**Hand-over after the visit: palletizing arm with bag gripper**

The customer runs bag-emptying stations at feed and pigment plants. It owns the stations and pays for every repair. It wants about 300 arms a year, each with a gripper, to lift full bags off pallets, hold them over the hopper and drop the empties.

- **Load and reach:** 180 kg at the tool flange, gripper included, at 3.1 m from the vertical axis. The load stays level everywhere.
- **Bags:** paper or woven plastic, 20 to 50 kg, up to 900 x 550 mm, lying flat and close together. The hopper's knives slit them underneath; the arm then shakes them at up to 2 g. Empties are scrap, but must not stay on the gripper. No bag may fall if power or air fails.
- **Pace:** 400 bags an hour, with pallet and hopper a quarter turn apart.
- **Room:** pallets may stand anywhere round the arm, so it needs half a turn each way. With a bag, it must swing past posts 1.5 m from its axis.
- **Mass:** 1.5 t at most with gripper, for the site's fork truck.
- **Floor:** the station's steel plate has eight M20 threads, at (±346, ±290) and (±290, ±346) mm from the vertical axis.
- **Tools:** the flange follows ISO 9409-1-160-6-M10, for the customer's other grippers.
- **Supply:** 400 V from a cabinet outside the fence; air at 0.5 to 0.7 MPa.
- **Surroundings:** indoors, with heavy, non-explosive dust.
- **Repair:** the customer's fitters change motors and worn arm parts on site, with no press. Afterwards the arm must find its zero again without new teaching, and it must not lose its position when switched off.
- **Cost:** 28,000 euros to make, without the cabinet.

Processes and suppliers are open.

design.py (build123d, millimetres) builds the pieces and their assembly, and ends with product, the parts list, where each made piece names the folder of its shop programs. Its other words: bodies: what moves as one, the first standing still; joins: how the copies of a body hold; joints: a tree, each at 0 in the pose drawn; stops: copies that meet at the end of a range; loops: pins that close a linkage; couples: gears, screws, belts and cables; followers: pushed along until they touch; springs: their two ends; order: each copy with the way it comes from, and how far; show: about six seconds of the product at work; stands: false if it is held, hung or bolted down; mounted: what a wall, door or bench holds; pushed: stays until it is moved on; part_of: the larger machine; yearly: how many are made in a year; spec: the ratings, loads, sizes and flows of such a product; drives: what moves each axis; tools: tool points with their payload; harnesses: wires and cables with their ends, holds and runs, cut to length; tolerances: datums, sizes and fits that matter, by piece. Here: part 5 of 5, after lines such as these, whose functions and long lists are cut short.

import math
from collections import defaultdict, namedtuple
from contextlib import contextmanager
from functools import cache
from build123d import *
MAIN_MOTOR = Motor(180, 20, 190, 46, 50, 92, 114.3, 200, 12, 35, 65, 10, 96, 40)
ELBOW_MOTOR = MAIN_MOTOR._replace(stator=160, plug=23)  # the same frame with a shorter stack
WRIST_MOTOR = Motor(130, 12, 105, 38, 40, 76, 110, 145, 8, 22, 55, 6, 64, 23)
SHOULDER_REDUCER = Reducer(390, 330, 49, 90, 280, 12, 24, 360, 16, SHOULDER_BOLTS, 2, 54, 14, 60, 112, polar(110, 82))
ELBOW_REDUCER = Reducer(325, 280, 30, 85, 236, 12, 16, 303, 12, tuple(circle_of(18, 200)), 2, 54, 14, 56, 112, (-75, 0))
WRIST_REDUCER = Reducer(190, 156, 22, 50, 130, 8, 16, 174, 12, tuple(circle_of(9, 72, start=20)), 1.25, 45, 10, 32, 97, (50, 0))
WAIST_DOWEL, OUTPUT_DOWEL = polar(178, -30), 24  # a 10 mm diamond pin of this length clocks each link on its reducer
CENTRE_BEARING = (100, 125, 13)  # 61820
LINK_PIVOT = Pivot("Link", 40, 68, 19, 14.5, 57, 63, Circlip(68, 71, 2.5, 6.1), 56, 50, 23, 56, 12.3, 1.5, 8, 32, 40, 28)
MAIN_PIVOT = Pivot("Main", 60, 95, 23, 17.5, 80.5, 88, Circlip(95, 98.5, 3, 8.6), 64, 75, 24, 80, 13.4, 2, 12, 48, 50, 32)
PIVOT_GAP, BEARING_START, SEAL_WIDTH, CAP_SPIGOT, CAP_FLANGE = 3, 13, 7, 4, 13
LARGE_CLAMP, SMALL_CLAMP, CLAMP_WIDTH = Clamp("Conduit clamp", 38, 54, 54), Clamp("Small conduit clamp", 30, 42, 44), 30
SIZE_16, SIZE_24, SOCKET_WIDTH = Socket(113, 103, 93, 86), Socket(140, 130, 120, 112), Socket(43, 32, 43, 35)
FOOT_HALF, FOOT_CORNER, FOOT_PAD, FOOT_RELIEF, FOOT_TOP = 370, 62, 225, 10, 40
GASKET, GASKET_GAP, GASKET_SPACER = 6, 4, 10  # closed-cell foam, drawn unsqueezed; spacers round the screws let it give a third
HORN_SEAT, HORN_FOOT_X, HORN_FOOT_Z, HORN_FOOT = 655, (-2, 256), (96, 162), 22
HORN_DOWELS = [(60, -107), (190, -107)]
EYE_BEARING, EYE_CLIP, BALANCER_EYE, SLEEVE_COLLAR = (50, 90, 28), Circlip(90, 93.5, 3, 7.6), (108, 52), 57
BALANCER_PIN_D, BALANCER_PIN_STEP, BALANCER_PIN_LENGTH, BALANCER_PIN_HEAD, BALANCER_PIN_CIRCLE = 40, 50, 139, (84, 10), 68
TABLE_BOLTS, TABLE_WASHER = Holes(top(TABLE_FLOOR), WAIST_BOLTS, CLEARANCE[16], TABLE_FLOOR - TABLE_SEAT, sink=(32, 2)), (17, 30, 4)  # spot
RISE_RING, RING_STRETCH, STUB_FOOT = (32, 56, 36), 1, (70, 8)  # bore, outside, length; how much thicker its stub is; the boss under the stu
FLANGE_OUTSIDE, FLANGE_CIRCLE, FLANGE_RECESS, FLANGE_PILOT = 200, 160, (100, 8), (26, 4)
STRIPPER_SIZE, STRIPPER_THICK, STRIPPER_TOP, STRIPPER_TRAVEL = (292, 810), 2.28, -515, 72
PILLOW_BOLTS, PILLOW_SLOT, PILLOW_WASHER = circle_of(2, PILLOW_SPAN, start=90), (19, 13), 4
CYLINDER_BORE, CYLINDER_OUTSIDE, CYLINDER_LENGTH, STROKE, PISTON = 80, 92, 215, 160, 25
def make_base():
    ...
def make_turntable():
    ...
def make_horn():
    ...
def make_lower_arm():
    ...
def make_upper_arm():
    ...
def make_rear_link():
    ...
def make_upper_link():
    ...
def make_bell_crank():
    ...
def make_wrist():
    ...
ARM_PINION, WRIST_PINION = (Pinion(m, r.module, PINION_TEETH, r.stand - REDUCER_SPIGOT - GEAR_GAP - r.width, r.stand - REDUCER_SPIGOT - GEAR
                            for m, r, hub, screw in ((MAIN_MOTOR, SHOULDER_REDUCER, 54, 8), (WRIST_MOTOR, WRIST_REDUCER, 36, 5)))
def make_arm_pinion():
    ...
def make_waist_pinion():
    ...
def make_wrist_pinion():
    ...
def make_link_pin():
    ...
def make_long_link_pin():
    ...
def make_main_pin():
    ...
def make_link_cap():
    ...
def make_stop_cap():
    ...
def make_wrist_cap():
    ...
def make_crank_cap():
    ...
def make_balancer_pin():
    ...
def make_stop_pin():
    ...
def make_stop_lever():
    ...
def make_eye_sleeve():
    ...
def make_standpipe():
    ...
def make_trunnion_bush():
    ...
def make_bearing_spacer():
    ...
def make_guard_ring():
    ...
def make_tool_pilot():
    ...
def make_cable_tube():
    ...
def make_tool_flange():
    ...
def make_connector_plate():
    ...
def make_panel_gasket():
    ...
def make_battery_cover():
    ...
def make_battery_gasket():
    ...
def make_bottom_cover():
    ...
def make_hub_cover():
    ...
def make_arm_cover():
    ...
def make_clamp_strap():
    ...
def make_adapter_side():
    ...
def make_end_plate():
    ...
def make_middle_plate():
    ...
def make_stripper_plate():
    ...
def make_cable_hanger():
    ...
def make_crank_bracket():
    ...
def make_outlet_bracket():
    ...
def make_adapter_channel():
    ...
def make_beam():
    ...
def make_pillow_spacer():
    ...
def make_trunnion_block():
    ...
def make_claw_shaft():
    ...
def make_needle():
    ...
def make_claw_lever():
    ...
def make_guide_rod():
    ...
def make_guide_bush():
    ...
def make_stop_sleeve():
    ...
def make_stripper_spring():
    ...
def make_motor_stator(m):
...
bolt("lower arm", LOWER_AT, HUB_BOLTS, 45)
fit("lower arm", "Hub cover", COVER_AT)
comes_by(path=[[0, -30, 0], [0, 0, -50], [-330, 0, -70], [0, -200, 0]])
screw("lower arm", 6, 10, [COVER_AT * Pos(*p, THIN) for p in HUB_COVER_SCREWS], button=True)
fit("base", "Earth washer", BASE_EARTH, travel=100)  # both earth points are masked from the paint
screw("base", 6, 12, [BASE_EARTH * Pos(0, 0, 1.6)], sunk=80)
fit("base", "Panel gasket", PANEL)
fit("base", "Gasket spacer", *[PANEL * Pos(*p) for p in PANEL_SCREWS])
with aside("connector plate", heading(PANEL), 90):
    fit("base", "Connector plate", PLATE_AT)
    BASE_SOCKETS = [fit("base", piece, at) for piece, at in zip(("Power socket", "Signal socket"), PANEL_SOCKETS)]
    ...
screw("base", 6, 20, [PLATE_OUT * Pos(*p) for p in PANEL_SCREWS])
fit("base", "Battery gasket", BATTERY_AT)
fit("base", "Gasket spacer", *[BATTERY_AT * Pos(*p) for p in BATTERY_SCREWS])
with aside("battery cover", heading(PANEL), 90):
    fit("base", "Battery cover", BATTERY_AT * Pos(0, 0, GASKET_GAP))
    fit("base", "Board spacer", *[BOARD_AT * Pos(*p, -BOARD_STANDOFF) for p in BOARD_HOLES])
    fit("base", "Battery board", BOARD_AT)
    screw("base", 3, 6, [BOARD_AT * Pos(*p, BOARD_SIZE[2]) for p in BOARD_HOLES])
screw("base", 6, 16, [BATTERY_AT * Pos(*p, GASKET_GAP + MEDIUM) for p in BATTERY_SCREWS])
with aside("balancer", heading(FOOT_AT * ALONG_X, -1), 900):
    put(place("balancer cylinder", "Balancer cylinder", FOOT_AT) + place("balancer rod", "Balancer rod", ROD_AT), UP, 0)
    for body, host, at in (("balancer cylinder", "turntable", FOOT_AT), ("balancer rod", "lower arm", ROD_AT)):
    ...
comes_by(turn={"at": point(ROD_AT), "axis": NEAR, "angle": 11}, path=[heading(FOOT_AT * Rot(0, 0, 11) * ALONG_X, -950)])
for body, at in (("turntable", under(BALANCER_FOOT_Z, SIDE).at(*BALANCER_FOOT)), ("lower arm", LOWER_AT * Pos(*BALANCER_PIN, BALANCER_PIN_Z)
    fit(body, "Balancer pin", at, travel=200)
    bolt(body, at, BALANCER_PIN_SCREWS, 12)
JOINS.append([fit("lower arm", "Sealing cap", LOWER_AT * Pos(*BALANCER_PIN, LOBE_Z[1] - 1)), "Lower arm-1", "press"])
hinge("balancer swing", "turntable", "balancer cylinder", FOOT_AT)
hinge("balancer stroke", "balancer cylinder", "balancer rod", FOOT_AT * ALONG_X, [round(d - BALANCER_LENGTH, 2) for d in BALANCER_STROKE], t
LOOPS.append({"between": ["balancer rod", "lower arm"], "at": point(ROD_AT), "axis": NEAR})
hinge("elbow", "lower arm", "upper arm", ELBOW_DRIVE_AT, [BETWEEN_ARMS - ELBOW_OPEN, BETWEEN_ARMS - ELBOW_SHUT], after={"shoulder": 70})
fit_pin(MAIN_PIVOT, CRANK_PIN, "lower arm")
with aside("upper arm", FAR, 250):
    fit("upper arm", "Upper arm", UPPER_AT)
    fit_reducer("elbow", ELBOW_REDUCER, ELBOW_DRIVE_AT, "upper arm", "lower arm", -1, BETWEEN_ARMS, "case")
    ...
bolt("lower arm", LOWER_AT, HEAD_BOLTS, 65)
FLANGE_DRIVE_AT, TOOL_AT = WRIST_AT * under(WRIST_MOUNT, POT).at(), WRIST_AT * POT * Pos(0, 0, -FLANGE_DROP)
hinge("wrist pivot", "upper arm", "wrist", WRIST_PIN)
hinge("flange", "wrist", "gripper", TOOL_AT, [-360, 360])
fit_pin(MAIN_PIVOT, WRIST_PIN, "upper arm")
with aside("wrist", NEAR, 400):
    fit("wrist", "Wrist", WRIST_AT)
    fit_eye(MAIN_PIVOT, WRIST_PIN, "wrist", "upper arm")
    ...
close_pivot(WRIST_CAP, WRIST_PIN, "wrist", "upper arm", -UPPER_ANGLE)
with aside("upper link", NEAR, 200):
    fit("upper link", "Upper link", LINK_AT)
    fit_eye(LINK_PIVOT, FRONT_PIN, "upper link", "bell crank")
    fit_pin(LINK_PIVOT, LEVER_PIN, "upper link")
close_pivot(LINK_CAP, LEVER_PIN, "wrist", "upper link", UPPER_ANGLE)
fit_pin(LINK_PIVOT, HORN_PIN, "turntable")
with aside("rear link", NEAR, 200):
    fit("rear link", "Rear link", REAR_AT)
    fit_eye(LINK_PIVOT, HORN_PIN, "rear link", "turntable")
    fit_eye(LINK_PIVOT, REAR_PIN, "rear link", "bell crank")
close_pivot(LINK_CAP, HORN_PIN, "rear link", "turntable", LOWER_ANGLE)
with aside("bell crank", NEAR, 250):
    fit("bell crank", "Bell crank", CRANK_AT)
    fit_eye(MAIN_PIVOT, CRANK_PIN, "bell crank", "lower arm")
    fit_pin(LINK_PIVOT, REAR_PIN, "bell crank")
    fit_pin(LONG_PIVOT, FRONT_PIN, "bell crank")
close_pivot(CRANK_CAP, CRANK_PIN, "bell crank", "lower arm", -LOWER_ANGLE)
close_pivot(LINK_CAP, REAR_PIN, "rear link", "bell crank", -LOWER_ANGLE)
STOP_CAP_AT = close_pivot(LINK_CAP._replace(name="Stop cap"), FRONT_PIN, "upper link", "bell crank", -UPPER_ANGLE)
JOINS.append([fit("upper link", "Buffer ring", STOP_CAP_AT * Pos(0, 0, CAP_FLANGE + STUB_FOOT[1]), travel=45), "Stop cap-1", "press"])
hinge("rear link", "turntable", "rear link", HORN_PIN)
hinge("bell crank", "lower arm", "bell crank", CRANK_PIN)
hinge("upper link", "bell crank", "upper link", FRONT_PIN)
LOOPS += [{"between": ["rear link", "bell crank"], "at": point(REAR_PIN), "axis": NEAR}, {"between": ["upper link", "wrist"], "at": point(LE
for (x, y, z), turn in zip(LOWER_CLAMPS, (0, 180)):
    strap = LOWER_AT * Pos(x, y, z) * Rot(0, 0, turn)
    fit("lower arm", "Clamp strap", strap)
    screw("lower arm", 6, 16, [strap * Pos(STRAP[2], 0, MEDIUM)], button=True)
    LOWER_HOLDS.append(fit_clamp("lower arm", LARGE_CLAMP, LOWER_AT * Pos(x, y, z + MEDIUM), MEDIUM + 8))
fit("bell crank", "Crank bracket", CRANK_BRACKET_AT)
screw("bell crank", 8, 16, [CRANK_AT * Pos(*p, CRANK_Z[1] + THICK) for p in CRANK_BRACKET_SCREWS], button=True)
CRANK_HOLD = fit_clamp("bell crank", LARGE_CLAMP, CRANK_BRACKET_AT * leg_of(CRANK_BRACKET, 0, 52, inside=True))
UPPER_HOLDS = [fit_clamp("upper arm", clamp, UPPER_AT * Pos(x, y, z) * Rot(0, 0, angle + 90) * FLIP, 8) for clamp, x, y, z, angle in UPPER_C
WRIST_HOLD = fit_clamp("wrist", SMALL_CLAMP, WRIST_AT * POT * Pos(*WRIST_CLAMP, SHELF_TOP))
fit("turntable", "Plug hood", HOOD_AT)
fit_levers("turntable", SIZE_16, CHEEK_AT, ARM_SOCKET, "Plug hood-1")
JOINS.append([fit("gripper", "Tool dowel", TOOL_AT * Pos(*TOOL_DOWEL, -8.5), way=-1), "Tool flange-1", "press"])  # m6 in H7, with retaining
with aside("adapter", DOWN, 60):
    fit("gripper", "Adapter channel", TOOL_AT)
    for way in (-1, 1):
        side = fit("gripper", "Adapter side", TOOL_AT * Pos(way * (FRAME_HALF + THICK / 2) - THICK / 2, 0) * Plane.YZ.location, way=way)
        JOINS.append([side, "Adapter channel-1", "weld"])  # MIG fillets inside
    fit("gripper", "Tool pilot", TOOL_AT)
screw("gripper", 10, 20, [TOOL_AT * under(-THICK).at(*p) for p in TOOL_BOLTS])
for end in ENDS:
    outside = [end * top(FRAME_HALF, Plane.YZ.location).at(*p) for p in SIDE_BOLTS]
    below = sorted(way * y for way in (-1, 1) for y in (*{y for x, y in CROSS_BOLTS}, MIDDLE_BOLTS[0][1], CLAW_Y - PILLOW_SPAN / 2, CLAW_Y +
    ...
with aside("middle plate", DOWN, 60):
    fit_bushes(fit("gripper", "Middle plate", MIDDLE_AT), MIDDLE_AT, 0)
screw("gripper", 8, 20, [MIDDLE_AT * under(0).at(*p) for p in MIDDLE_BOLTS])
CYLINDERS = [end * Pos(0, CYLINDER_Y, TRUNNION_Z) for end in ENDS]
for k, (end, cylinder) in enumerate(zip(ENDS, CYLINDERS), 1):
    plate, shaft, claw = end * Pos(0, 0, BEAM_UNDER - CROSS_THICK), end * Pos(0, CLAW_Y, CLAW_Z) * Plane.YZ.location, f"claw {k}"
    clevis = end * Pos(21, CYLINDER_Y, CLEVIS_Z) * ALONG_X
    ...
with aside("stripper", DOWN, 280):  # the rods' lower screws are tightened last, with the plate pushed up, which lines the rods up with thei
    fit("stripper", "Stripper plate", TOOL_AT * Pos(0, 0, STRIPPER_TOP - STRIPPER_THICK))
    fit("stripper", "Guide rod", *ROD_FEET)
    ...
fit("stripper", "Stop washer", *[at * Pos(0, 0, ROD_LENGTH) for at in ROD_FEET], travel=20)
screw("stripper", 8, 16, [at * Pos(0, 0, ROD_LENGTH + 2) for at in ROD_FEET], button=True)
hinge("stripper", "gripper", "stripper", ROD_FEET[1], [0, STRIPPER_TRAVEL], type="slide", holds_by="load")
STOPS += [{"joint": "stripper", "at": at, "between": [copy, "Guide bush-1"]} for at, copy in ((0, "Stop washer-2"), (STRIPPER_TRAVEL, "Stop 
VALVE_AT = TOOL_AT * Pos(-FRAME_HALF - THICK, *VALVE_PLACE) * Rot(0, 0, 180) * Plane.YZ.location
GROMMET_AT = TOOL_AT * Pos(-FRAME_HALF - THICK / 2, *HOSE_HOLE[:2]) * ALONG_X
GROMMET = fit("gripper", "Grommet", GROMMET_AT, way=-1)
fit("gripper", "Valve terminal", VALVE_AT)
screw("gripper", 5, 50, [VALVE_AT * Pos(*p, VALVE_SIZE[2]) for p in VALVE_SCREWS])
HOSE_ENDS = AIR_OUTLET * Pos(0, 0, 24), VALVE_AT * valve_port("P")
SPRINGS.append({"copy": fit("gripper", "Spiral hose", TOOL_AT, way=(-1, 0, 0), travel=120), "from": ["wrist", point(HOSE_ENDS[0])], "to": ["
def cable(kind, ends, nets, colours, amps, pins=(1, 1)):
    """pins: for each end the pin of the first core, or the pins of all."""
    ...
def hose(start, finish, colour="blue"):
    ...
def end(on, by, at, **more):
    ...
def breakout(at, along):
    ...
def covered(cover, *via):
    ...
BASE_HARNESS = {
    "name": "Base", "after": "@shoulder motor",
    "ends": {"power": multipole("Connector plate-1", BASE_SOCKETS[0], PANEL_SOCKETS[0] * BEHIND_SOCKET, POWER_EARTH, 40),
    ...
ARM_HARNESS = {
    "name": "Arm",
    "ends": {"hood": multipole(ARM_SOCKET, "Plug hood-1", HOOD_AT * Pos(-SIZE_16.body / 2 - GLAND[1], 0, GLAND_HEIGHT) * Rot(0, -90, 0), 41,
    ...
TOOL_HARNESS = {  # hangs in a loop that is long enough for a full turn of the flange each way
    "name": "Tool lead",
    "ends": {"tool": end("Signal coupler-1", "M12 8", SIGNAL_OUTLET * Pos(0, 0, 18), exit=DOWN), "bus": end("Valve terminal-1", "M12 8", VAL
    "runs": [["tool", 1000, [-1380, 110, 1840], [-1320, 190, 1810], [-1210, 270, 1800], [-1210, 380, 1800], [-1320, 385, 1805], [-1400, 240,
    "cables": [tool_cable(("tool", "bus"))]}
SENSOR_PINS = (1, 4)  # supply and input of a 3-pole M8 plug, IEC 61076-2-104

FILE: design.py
GRIPPER_HARNESS = {
    "name": "Gripper",
    "ends": {name: spec for k, cylinder in enumerate(CYLINDERS, 1) for name, spec in (
        (f"A{k}", end("Valve terminal-1", "fitting", VALVE_AT * valve_port(f"A{k}"))), (f"rear{k}", end(f"Cylinder barrel-{k}", "fitting", cylinder * cylinder_port(True))),
        (f"B{k}", end("Valve terminal-1", "fitting", VALVE_AT * valve_port(f"B{k}"))), (f"front{k}", end(f"Cylinder barrel-{k}", "fitting", cylinder * cylinder_port(False))),
        (f"S{k}", end("Valve terminal-1", "M8 3", VALVE_AT * valve_port(f"S{k}"), keyed="numbered sleeves", fitted_in_place=True)),
        (f"reed{k}", end(f"Cylinder barrel-{k}", "lead", cylinder * REED_SWITCH)))},
    "holds": {"window": {"by": GROMMET, "at": point(GROMMET_AT), "along": heading(GROMMET_AT)}, "fan": breakout(point(GROMMET_AT * Pos(0, 0, 35)), heading(GROMMET_AT))},
    "runs": [*[covered("red sleeve", port, 104, "window") for port in ("A2", "B2")], *[[port, 95, "window"] for port in ("S1", "S2")],
             *[[port, 240, [-1475, 115, 1600], "window"] for port in ("A1", "B1")], ["window", 35, "fan"],
             ["fan", 615, [-1322, 10, 1605], [-1325, -220, 1612], [-1295, -375, 1612], [-1228, -392, 1660], "rear2"],
             ["fan", 405, [-1270, 30, 1610], [-1222, -130, 1570], "front2"], ["fan", 435, [-1290, 10, 1625], [-1225, -220, 1645], "reed2"],
             ["fan", 480, [-1322, 130, 1605], [-1325, 260, 1612], [-1295, 375, 1612], [-1228, 392, 1660], "rear1"],
             ["fan", 270, [-1250, 115, 1580], "front1"], ["fan", 305, [-1290, 120, 1625], [-1225, 235, 1645], "reed1"]],
    "cables": [run for k in (1, 2) for run in (hose(f"A{k}", f"rear{k}"), hose(f"B{k}", f"front{k}"),
                                               cable("2x0.14 sensor cable", (f"S{k}", f"reed{k}"), ["+24V", f"SHUT{k}"], ["brown", "blue"], [0.01] * 2, (SENSOR_PINS, 1)))]}
HARNESSES = [BASE_HARNESS, ARM_HARNESS, TOOL_HARNESS, GRIPPER_HARNESS]

if __name__ == "__main__":
    assembly = Compound(children=[
        *[at * make_base() for at in PLACES["Base"]],  # Base
        *[at * make_cable_hanger() for at in PLACES["Cable hanger"]],  # Cable hanger
        *[at * make_conduit_clamp(SMALL_CLAMP) for at in PLACES["Small conduit clamp"]],  # Small conduit clamp
        *[at * make_cap_screw(6, 50) for at in PLACES["Cap screw M6x50"]],  # Cap screw M6x50
        *[at * make_cap_screw(6, 20) for at in PLACES["Cap screw M6x20"]],  # Cap screw M6x20
        *[at * make_bottom_cover() for at in PLACES["Bottom cover"]],  # Bottom cover
        *[at * make_button_screw(6, 10) for at in PLACES["Button screw M6x10"]],  # Button screw M6x10
        *[at * make_cap_screw(20, FOOT_TOP) for at in PLACES["Anchor bolt"]],  # Anchor bolt
        *[at * make_eye_bolt() for at in PLACES["Eye bolt"]],  # Eye bolt
        *[at * make_buffer() for at in PLACES["Buffer"]],  # Buffer
        *[at * make_stop_lever() for at in PLACES["Stop lever"]],  # Stop lever
        *[at * make_stop_pin() for at in PLACES["Stop pin"]],  # Stop pin
        *[at * make_waist_case() for at in PLACES["Waist reducer case"]],  # Waist reducer case
        *[at * make_waist_carrier() for at in PLACES["Waist reducer carrier"]],  # Waist reducer carrier
        *[at * make_lip_seal(*WAIST_SEAL) for at in PLACES["Waist output seal"]],  # Waist output seal

        *[at * make_lip_seal(*WAIST_LOWER_SEAL) for at in PLACES["Waist lower seal"]],  # Waist lower seal
        *[at * make_crank_gear(SHOULDER_REDUCER) for at in PLACES["Waist crank gear"]],  # Waist crank gear
        *[at * make_cable_tube() for at in PLACES["Cable tube"]],  # Cable tube
        *[at * make_o_ring(O_RINGS["O-ring 97"]) for at in PLACES["O-ring 97"]],  # O-ring 97
        *[at * make_cap_screw(6, 16) for at in PLACES["Cap screw M6x16"]],  # Cap screw M6x16
        *[at * make_o_ring(O_RINGS["O-ring 447"]) for at in PLACES["O-ring 447"]],  # O-ring 447
        *[at * make_o_ring(O_RINGS["O-ring 404"]) for at in PLACES["O-ring 404"]],  # O-ring 404
        *[at * make_diamond_pin(OUTPUT_DOWEL) for at in PLACES["Output dowel"]],  # Output dowel
        *[at * make_cap_screw(12, 60) for at in PLACES["Cap screw M12x60"]],  # Cap screw M12x60
        *[at * make_drain_pipe() for at in PLACES["Drain pipe"]],  # Drain pipe
        *[at * make_set_screw(10, 8) for at in PLACES["Grease plug"]],  # Grease plug
        *[at * make_centre_gear() for at in PLACES["Centre gear"]],  # Centre gear
        *[at * make_bearing_ring(*CENTRE_BEARING, outer=True) for at in PLACES["Centre bearing outer"]],  # Centre bearing outer
        *[at * make_bearing_ring(*CENTRE_BEARING, outer=False) for at in PLACES["Centre bearing inner"]],  # Centre bearing inner
        *[at * make_bearing_spacer() for at in PLACES["Bearing spacer"]],  # Bearing spacer
        *[at * make_o_ring(O_RINGS["O-ring 20"]) for at in PLACES["O-ring 20"]],  # O-ring 20
        *[at * make_turntable() for at in PLACES["Turntable"]],  # Turntable
        *[at * make_washer(*TABLE_WASHER) for at in PLACES["Table washer"]],  # Table washer
        *[at * make_cap_screw(16, 70) for at in PLACES["Cap screw M16x70"]],  # Cap screw M16x70
        *[at * make_standpipe() for at in PLACES["Standpipe"]],  # Standpipe
        *[at * make_set_screw(5, 6) for at in PLACES["Pipe screw"]],  # Pipe screw
        *[at * make_cable_seal() for at in PLACES["Cable seal"]],  # Cable seal
        *[at * make_motor_stator(MAIN_MOTOR) for at in PLACES["Main motor stator"]],  # Main motor stator
        *[at * make_motor_brake(MAIN_MOTOR) for at in PLACES["Main motor brake"]],  # Main motor brake
        *[at * make_motor_encoder(MAIN_MOTOR) for at in PLACES["Main motor encoder"]],  # Main motor encoder
        *[at * make_motor_rotor(MAIN_MOTOR) for at in PLACES["Main motor rotor"]],  # Main motor rotor
        *[at * make_o_ring(O_RINGS["O-ring 111"]) for at in PLACES["O-ring 111"]],  # O-ring 111
        *[at * make_waist_pinion() for at in PLACES["Waist pinion"]],  # Waist pinion
        *[at * make_cap_screw(8, 25) for at in PLACES["Cap screw M8x25"]],  # Cap screw M8x25
        *[at * make_cap_screw(12, 40) for at in PLACES["Cap screw M12x40"]],  # Cap screw M12x40
        *[at * make_socket(SIZE_16) for at in PLACES["Panel socket"]],  # Panel socket
        *[at * make_back_shell() for at in PLACES["Back shell"]],  # Back shell
        *[at * make_cap_screw(4, 40) for at in PLACES["Cap screw M4x40"]],  # Cap screw M4x40
        *[at * make_reducer_case(SHOULDER_REDUCER) for at in PLACES["Shoulder reducer case"]],  # Shoulder reducer case
        *[at * make_reducer_carrier(SHOULDER_REDUCER) for at in PLACES["Shoulder reducer carrier"]],  # Shoulder reducer carrier
        *[at * make_lip_seal(*output_seal(SHOULDER_REDUCER)) for at in PLACES["Shoulder output seal"]],  # Shoulder output seal
        *[at * make_crank_gear(SHOULDER_REDUCER) for at in PLACES["Shoulder crank gear"]],  # Shoulder crank gear
        *[at * make_o_ring(O_RINGS["O-ring 327"]) for at in PLACES["O-ring 327"]],  # O-ring 327
        *[at * make_o_ring(O_RINGS["O-ring 268"]) for at in PLACES["O-ring 268"]],  # O-ring 268
        *[at * make_sealing_cap(FLANGE_PILOT[0], 6.5) for at in PLACES["Bore cap"]],  # Bore cap
        *[at * make_cap_screw(12, 80) for at in PLACES["Cap screw M12x80"]],  # Cap screw M12x80
        *[at * make_arm_pinion() for at in PLACES["Arm pinion"]],  # Arm pinion
        *[at * make_cap_screw(8, 50) for at in PLACES["Cap screw M8x50"]],  # Cap screw M8x50
        *[at * make_dowel(30) for at in PLACES["Horn dowel"]],  # Horn dowel
        *[at * make_horn() for at in PLACES["Horn"]],  # Horn
        *[at * make_lower_arm() for at in PLACES["Lower arm"]],  # Lower arm
        *[at * make_cap_screw(16, 45) for at in PLACES["Cap screw M16x45"]],  # Cap screw M16x45
        *[at * make_hub_cover() for at in PLACES["Hub cover"]],  # Hub cover
        *[at * make_washer(6.4, 12, 1.6) for at in PLACES["Earth washer"]],  # Earth washer
        *[at * make_cap_screw(6, 12) for at in PLACES["Cap screw M6x12"]],  # Cap screw M6x12
        *[at * make_panel_gasket() for at in PLACES["Panel gasket"]],  # Panel gasket
        *[at * make_washer(6.4, GASKET_SPACER, GASKET_GAP) for at in PLACES["Gasket spacer"]],  # Gasket spacer
        *[at * make_connector_plate() for at in PLACES["Connector plate"]],  # Connector plate
        *[at * make_socket(SIZE_24) for at in PLACES["Power socket"]],  # Power socket
        *[at * make_socket(SIZE_16) for at in PLACES["Signal socket"]],  # Signal socket
        *[at * make_cap_screw(4, 10) for at in PLACES["Cap screw M4x10"]],  # Cap screw M4x10
        *[at * make_locking_lever() for at in PLACES["Locking lever"]],  # Locking lever
        *[at * make_bulkhead(24) for at in PLACES["Air union"]],  # Air union
        *[at * make_bulkhead_nut() for at in PLACES["Bulkhead nut"]],  # Bulkhead nut
        *[at * make_cap_screw(6, 8) for at in PLACES["Cap screw M6x8"]],  # Cap screw M6x8
        *[at * make_battery_gasket() for at in PLACES["Battery gasket"]],  # Battery gasket
        *[at * make_battery_cover() for at in PLACES["Battery cover"]],  # Battery cover
        *[at * make_board_spacer() for at in PLACES["Board spacer"]],  # Board spacer
        *[at * make_battery_board() for at in PLACES["Battery board"]],  # Battery board
        *[at * make_cap_screw(3, 6) for at in PLACES["Cap screw M3x6"]],  # Cap screw M3x6
        *[at * make_balancer_cylinder() for at in PLACES["Balancer cylinder"]],  # Balancer cylinder
        *[at * make_balancer_rod() for at in PLACES["Balancer rod"]],  # Balancer rod
        *[at * make_bearing_ring(*EYE_BEARING, outer=True) for at in PLACES["Eye bearing outer"]],  # Eye bearing outer
        *[at * make_bearing_ring(*EYE_BEARING, outer=False) for at in PLACES["Eye bearing inner"]],  # Eye bearing inner
        *[at * make_circlip(EYE_CLIP) for at in PLACES["Eye circlip"]],  # Eye circlip
        *[at * make_eye_sleeve() for at in PLACES["Eye sleeve"]],  # Eye sleeve
        *[at * make_balancer_pin() for at in PLACES["Balancer pin"]],  # Balancer pin
        *[at * make_sealing_cap(BALANCER_PIN_HEAD[0] + 2, 10) for at in PLACES["Sealing cap"]],  # Sealing cap
        *[at * make_main_pin() for at in PLACES["Main pin"]],  # Main pin
        *[at * make_cap_screw(12, 50) for at in PLACES["Cap screw M12x50"]],  # Cap screw M12x50
        *[at * make_upper_arm() for at in PLACES["Upper arm"]],  # Upper arm
        *[at * make_reducer_case(ELBOW_REDUCER) for at in PLACES["Elbow reducer case"]],  # Elbow reducer case
        *[at * make_reducer_carrier(ELBOW_REDUCER) for at in PLACES["Elbow reducer carrier"]],  # Elbow reducer carrier
        *[at * make_lip_seal(*output_seal(ELBOW_REDUCER)) for at in PLACES["Elbow output seal"]],  # Elbow output seal
        *[at * make_crank_gear(ELBOW_REDUCER) for at in PLACES["Elbow crank gear"]],  # Elbow crank gear
        *[at * make_o_ring(O_RINGS["O-ring 277"]) for at in PLACES["O-ring 277"]],  # O-ring 277
        *[at * make_o_ring(O_RINGS["O-ring 224"]) for at in PLACES["O-ring 224"]],  # O-ring 224
        *[at * make_motor_stator(ELBOW_MOTOR) for at in PLACES["Elbow motor stator"]],  # Elbow motor stator
        *[at * make_motor_brake(ELBOW_MOTOR) for at in PLACES["Elbow motor brake"]],  # Elbow motor brake
        *[at * make_motor_encoder(ELBOW_MOTOR) for at in PLACES["Elbow motor encoder"]],  # Elbow motor encoder
        *[at * make_motor_rotor(ELBOW_MOTOR) for at in PLACES["Elbow motor rotor"]],  # Elbow motor rotor
        *[at * make_buffer_pad() for at in PLACES["Buffer pad"]],  # Buffer pad
        *[at * make_arm_cover() for at in PLACES["Arm cover"]],  # Arm cover
        *[at * make_cap_screw(12, 65) for at in PLACES["Cap screw M12x65"]],  # Cap screw M12x65
        *[at * make_wrist() for at in PLACES["Wrist"]],  # Wrist
        *[at * make_lip_seal(MAIN_PIVOT.collar, MAIN_PIVOT.outside, SEAL_WIDTH) for at in PLACES["Main seal"]],  # Main seal
        *[at * make_lip_seal(LINK_PIVOT.collar, LINK_PIVOT.outside, SEAL_WIDTH) for at in PLACES["Link seal"]],  # Link seal
        *[at * make_reducer_case(WRIST_REDUCER) for at in PLACES["Flange reducer case"]],  # Flange reducer case
        *[at * make_reducer_carrier(WRIST_REDUCER) for at in PLACES["Flange reducer carrier"]],  # Flange reducer carrier
        *[at * make_lip_seal(*output_seal(WRIST_REDUCER)) for at in PLACES["Flange output seal"]],  # Flange output seal
        *[at * make_crank_gear(WRIST_REDUCER) for at in PLACES["Flange crank gear"]],  # Flange crank gear
        *[at * make_o_ring(O_RINGS["O-ring 153"]) for at in PLACES["O-ring 153"]],  # O-ring 153
        *[at * make_o_ring(O_RINGS["O-ring 118"]) for at in PLACES["O-ring 118"]],  # O-ring 118
        *[at * make_cap_screw(8, 35) for at in PLACES["Cap screw M8x35"]],  # Cap screw M8x35
        *[at * make_guard_ring() for at in PLACES["Guard ring"]],  # Guard ring
        *[at * make_set_screw(6, 12) for at in PLACES["Ring screw"]],  # Ring screw
        *[at * make_motor_stator(WRIST_MOTOR) for at in PLACES["Wrist motor stator"]],  # Wrist motor stator
        *[at * make_motor_brake(WRIST_MOTOR) for at in PLACES["Wrist motor brake"]],  # Wrist motor brake
        *[at * make_motor_encoder(WRIST_MOTOR) for at in PLACES["Wrist motor encoder"]],  # Wrist motor encoder
        *[at * make_motor_rotor(WRIST_MOTOR) for at in PLACES["Wrist motor rotor"]],  # Wrist motor rotor
        *[at * make_o_ring(O_RINGS["O-ring 107"]) for at in PLACES["O-ring 107"]],  # O-ring 107
        *[at * make_wrist_pinion() for at in PLACES["Wrist pinion"]],  # Wrist pinion
        *[at * make_cap_screw(5, 40) for at in PLACES["Cap screw M5x40"]],  # Cap screw M5x40
        *[at * make_tool_flange() for at in PLACES["Tool flange"]],  # Tool flange
        *[at * make_cap_screw(12, 25) for at in PLACES["Cap screw M12x25"]],  # Cap screw M12x25
        *[at * make_outlet_bracket() for at in PLACES["Outlet bracket"]],  # Outlet bracket
        *[at * make_bulkhead(18) for at in PLACES["Signal coupler"]],  # Signal coupler
        *[at * make_bearing_cup(MAIN_PIVOT) for at in PLACES["Main bearing cup"]],  # Main bearing cup
        *[at * make_bearing_cone(MAIN_PIVOT) for at in PLACES["Main bearing cone"]],  # Main bearing cone
        *[at * make_circlip(MAIN_PIVOT.clip) for at in PLACES["Main circlip"]],  # Main circlip
        *[at * make_lock_nut(MAIN_PIVOT) for at in PLACES["Main lock nut"]],  # Main lock nut
        *[at * make_wrist_cap() for at in PLACES["Wrist cap"]],  # Wrist cap
        *[at * make_cap_screw(5, 16) for at in PLACES["Cap screw M5x16"]],  # Cap screw M5x16
        *[at * make_upper_link() for at in PLACES["Upper link"]],  # Upper link
        *[at * make_link_pin() for at in PLACES["Link pin"]],  # Link pin
        *[at * make_cap_screw(8, 40) for at in PLACES["Cap screw M8x40"]],  # Cap screw M8x40
        *[at * make_bearing_cup(LINK_PIVOT) for at in PLACES["Link bearing cup"]],  # Link bearing cup
        *[at * make_bearing_cone(LINK_PIVOT) for at in PLACES["Link bearing cone"]],  # Link bearing cone
        *[at * make_circlip(LINK_PIVOT.clip) for at in PLACES["Link circlip"]],  # Link circlip
        *[at * make_lock_nut(LINK_PIVOT) for at in PLACES["Link lock nut"]],  # Link lock nut
        *[at * make_link_cap() for at in PLACES["Link cap"]],  # Link cap
        *[at * make_rear_link() for at in PLACES["Rear link"]],  # Rear link
        *[at * make_bell_crank() for at in PLACES["Bell crank"]],  # Bell crank
        *[at * make_long_link_pin() for at in PLACES["Long link pin"]],  # Long link pin
        *[at * make_crank_cap() for at in PLACES["Crank cap"]],  # Crank cap
        *[at * make_stop_cap() for at in PLACES["Stop cap"]],  # Stop cap
        *[at * make_washer(*RISE_RING) for at in PLACES["Buffer ring"]],  # Buffer ring
        *[at * make_clamp_strap() for at in PLACES["Clamp strap"]],  # Clamp strap
        *[at * make_button_screw(6, 16) for at in PLACES["Button screw M6x16"]],  # Button screw M6x16
        *[at * make_conduit_clamp(LARGE_CLAMP) for at in PLACES["Conduit clamp"]],  # Conduit clamp
        *[at * make_cap_screw(6, 70) for at in PLACES["Cap screw M6x70"]],  # Cap screw M6x70
        *[at * make_crank_bracket() for at in PLACES["Crank bracket"]],  # Crank bracket
        *[at * make_button_screw(8, 16) for at in PLACES["Button screw M8x16"]],  # Button screw M8x16
        *[at * make_cap_screw(6, 60) for at in PLACES["Cap screw M6x60"]],  # Cap screw M6x60
        *[at * make_cap_screw(6, 65) for at in PLACES["Cap screw M6x65"]],  # Cap screw M6x65
        *[at * make_plug_hood() for at in PLACES["Plug hood"]],  # Plug hood
        *[at * make_dowel(20) for at in PLACES["Tool dowel"]],  # Tool dowel
        *[at * make_adapter_channel() for at in PLACES["Adapter channel"]],  # Adapter channel
        *[at * make_adapter_side() for at in PLACES["Adapter side"]],  # Adapter side
        *[at * make_tool_pilot() for at in PLACES["Tool pilot"]],  # Tool pilot
        *[at * make_cap_screw(10, 20) for at in PLACES["Cap screw M10x20"]],  # Cap screw M10x20
        *[at * make_beam() for at in PLACES["Beam"]],  # Beam
        *[at * make_slot_nut() for at in PLACES["Slot nut"]],  # Slot nut
        *[at * make_cap_screw(8, 18) for at in PLACES["Cap screw M8x18"]],  # Cap screw M8x18
        *[at * make_middle_plate() for at in PLACES["Middle plate"]],  # Middle plate
        *[at * make_guide_bush() for at in PLACES["Guide bush"]],  # Guide bush
        *[at * make_cap_screw(8, 20) for at in PLACES["Cap screw M8x20"]],  # Cap screw M8x20
        *[at * make_pillow_spacer() for at in PLACES["Pillow spacer"]],  # Pillow spacer
        *[at * make_claw_shaft() for at in PLACES["Claw shaft"]],  # Claw shaft
        *[at * make_claw_lever() for at in PLACES["Claw lever"]],  # Claw lever
        *[at * make_cap_screw(10, 55) for at in PLACES["Cap screw M10x55"]],  # Cap screw M10x55
        *[at * make_stop_nut() for at in PLACES["Stop nut"]],  # Stop nut
        *[at * make_cylinder_barrel() for at in PLACES["Cylinder barrel"]],  # Cylinder barrel
        *[at * make_cylinder_rod() for at in PLACES["Cylinder rod"]],  # Cylinder rod
        *[at * make_clevis_pin() for at in PLACES["Clevis pin"]],  # Clevis pin
        *[at * make_clevis_clip() for at in PLACES["Clevis clip"]],  # Clevis clip
        *[at * make_trunnion_block() for at in PLACES["Trunnion block"]],  # Trunnion block
        *[at * make_trunnion_bush() for at in PLACES["Trunnion bush"]],  # Trunnion bush
        *[at * make_end_plate() for at in PLACES["End plate"]],  # End plate
        *[at * make_needle() for at in PLACES["Needle"]],  # Needle
        *[at * make_pillow_housing() for at in PLACES["Pillow housing"]],  # Pillow housing
        *[at * make_pillow_insert() for at in PLACES["Pillow insert"]],  # Pillow insert
        *[at * make_set_screw(6, 6) for at in PLACES["Set screw"]],  # Set screw
        *[at * make_washer(8.4, 21, PILLOW_WASHER) for at in PLACES["Pillow washer"]],  # Pillow washer
        *[at * make_cap_screw(8, 60) for at in PLACES["Cap screw M8x60"]],  # Cap screw M8x60
        *[at * make_stripper_plate() for at in PLACES["Stripper plate"]],  # Stripper plate
        *[at * make_guide_rod() for at in PLACES["Guide rod"]],  # Guide rod
        *[at * make_stop_sleeve() for at in PLACES["Stop sleeve"]],  # Stop sleeve
        *[at * make_stripper_spring() for at in PLACES["Stripper spring"]],  # Stripper spring
        *[at * make_washer(8.4, 24, 2) for at in PLACES["Stop washer"]],  # Stop washer
        *[at * make_grommet() for at in PLACES["Grommet"]],  # Grommet
        *[at * make_valve_terminal() for at in PLACES["Valve terminal"]],  # Valve terminal
        *[at * make_cap_screw(5, 50) for at in PLACES["Cap screw M5x50"]],  # Cap screw M5x50
        *[at * make_spiral_hose(*[TOOL_AT.inverse() * end for end in HOSE_ENDS]) for at in PLACES["Spiral hose"]],  # Spiral hose
    ])

product = {
    "name": "Four-axis palletizing arm with bag gripper",
    "yearly": 300,
    "pieces": PIECES,
    "bodies": dict(BODIES),
    "joins": JOINS,
    "joints": JOINTS,
    "loops": LOOPS,
    "couples": COUPLES,
    "followers": [{"joint": "waist stop", "between": ["Stop lever-1", "Turntable-1"], "pushed": True}],
    "stops": STOPS,
    "springs": SPRINGS,

    # Ratings: the motor's torque x the ratio x 0.85, but no more than the reducer bears.
    # The regulator holds the cylinders at 0.25 MPa (0.3 at most), which one needle bears if it meets something hard.
    "drives": [{"joint": "waist", "by": ["Main motor stator-1", "Main motor rotor-1"], "rated": 4900, "peak": 12250, "speed": 105, "brake": True},
               {"joint": "shoulder", "by": ["Main motor stator-2", "Main motor rotor-2"], "rated": 7000, "peak": 17500, "speed": 105, "brake": True},
               {"joint": "elbow", "by": ["Elbow motor stator-1", "Elbow motor rotor-1"], "rated": 4900, "peak": 12250, "speed": 110, "brake": True},
               {"joint": "flange", "by": ["Wrist motor stator-1", "Wrist motor rotor-1"], "rated": 790, "peak": 1970, "speed": 240, "brake": True},
               *[{"joint": f"grip {k}", "by": [f"Cylinder barrel-{k}", f"Cylinder rod-{k}"], "rated": 1250, "peak": 1500, "speed": 250} for k in (1, 2)]],
    "tools": [{"on": "Tool flange-1", "at": point(TOOL_AT), "payload_kg": 180}],
    # Both of the horn's round dowels must go in, so each pair of holes is reamed in one set-up, to close positions.
    "tolerances": {piece: {"features": [{"at": [*p, HORN_SEAT + way * HORN_FOOT / 2], "size": "H7", "position": 0.02} for p in HORN_DOWELS]}
                   for piece, way in (("Turntable", -1), ("Horn", 1))},
    "harnesses": HARNESSES,
    "order": BENCHES[0],
    "show": [{"move": {"shoulder": 62, "elbow": -17}, "seconds": 1.2},
             {"move": {"stripper": STRIPPER_TRAVEL - 2}, "seconds": 0.3},
             {"move": {"grip 1": STROKE, "grip 2": STROKE}, "seconds": 0.5},
             {"move": {"shoulder": 45, "elbow": -32, "waist": 100, "flange": 90}, "seconds": 1.4},
             {"move": {"grip 1": STROKE - 15, "grip 2": STROKE - 15, "elbow": -35}, "seconds": 0.3},
             {"move": {"grip 1": STROKE, "grip 2": STROKE, "elbow": -32}, "seconds": 0.3},
             {"move": {"grip 1": 0, "grip 2": 0, "stripper": 0}, "seconds": 0.5},
             {"move": {"shoulder": 0, "elbow": 0, "waist": 0, "flange": 0}, "seconds": 1.5}],
    "stands": False,
    "mounted": ["Base-1"],
    "part_of": "bag-emptying machine",  # whose steel floor plate takes the anchor bolts
    "spec": {"grams": 1250000,
             "mates": [["Tool flange-1", f"PCD {FLANGE_CIRCLE}"]],
             # the payload, and a 50 kg bag that is shaken at 2 g on four needles while the stripper's springs push on it with 175 N
             "loads": [{"on": "Tool flange-1", "newtons": 1770, "way": DOWN}, *[{"on": f"Needle-{k}", "newtons": 300, "way": DOWN} for k in range(1, 5)]],
             # the stretch from the wrist's union to the valve terminal; the other air lines are hoses of the harnesses
             "flows": [{"of": "air", "bar": 7, "in": point(AIR_OUTLET * Pos(0, 0, -12)), "out": point(HOSE_ENDS[1] * Pos(0, 0, -6)), "bore": 4}]},
}
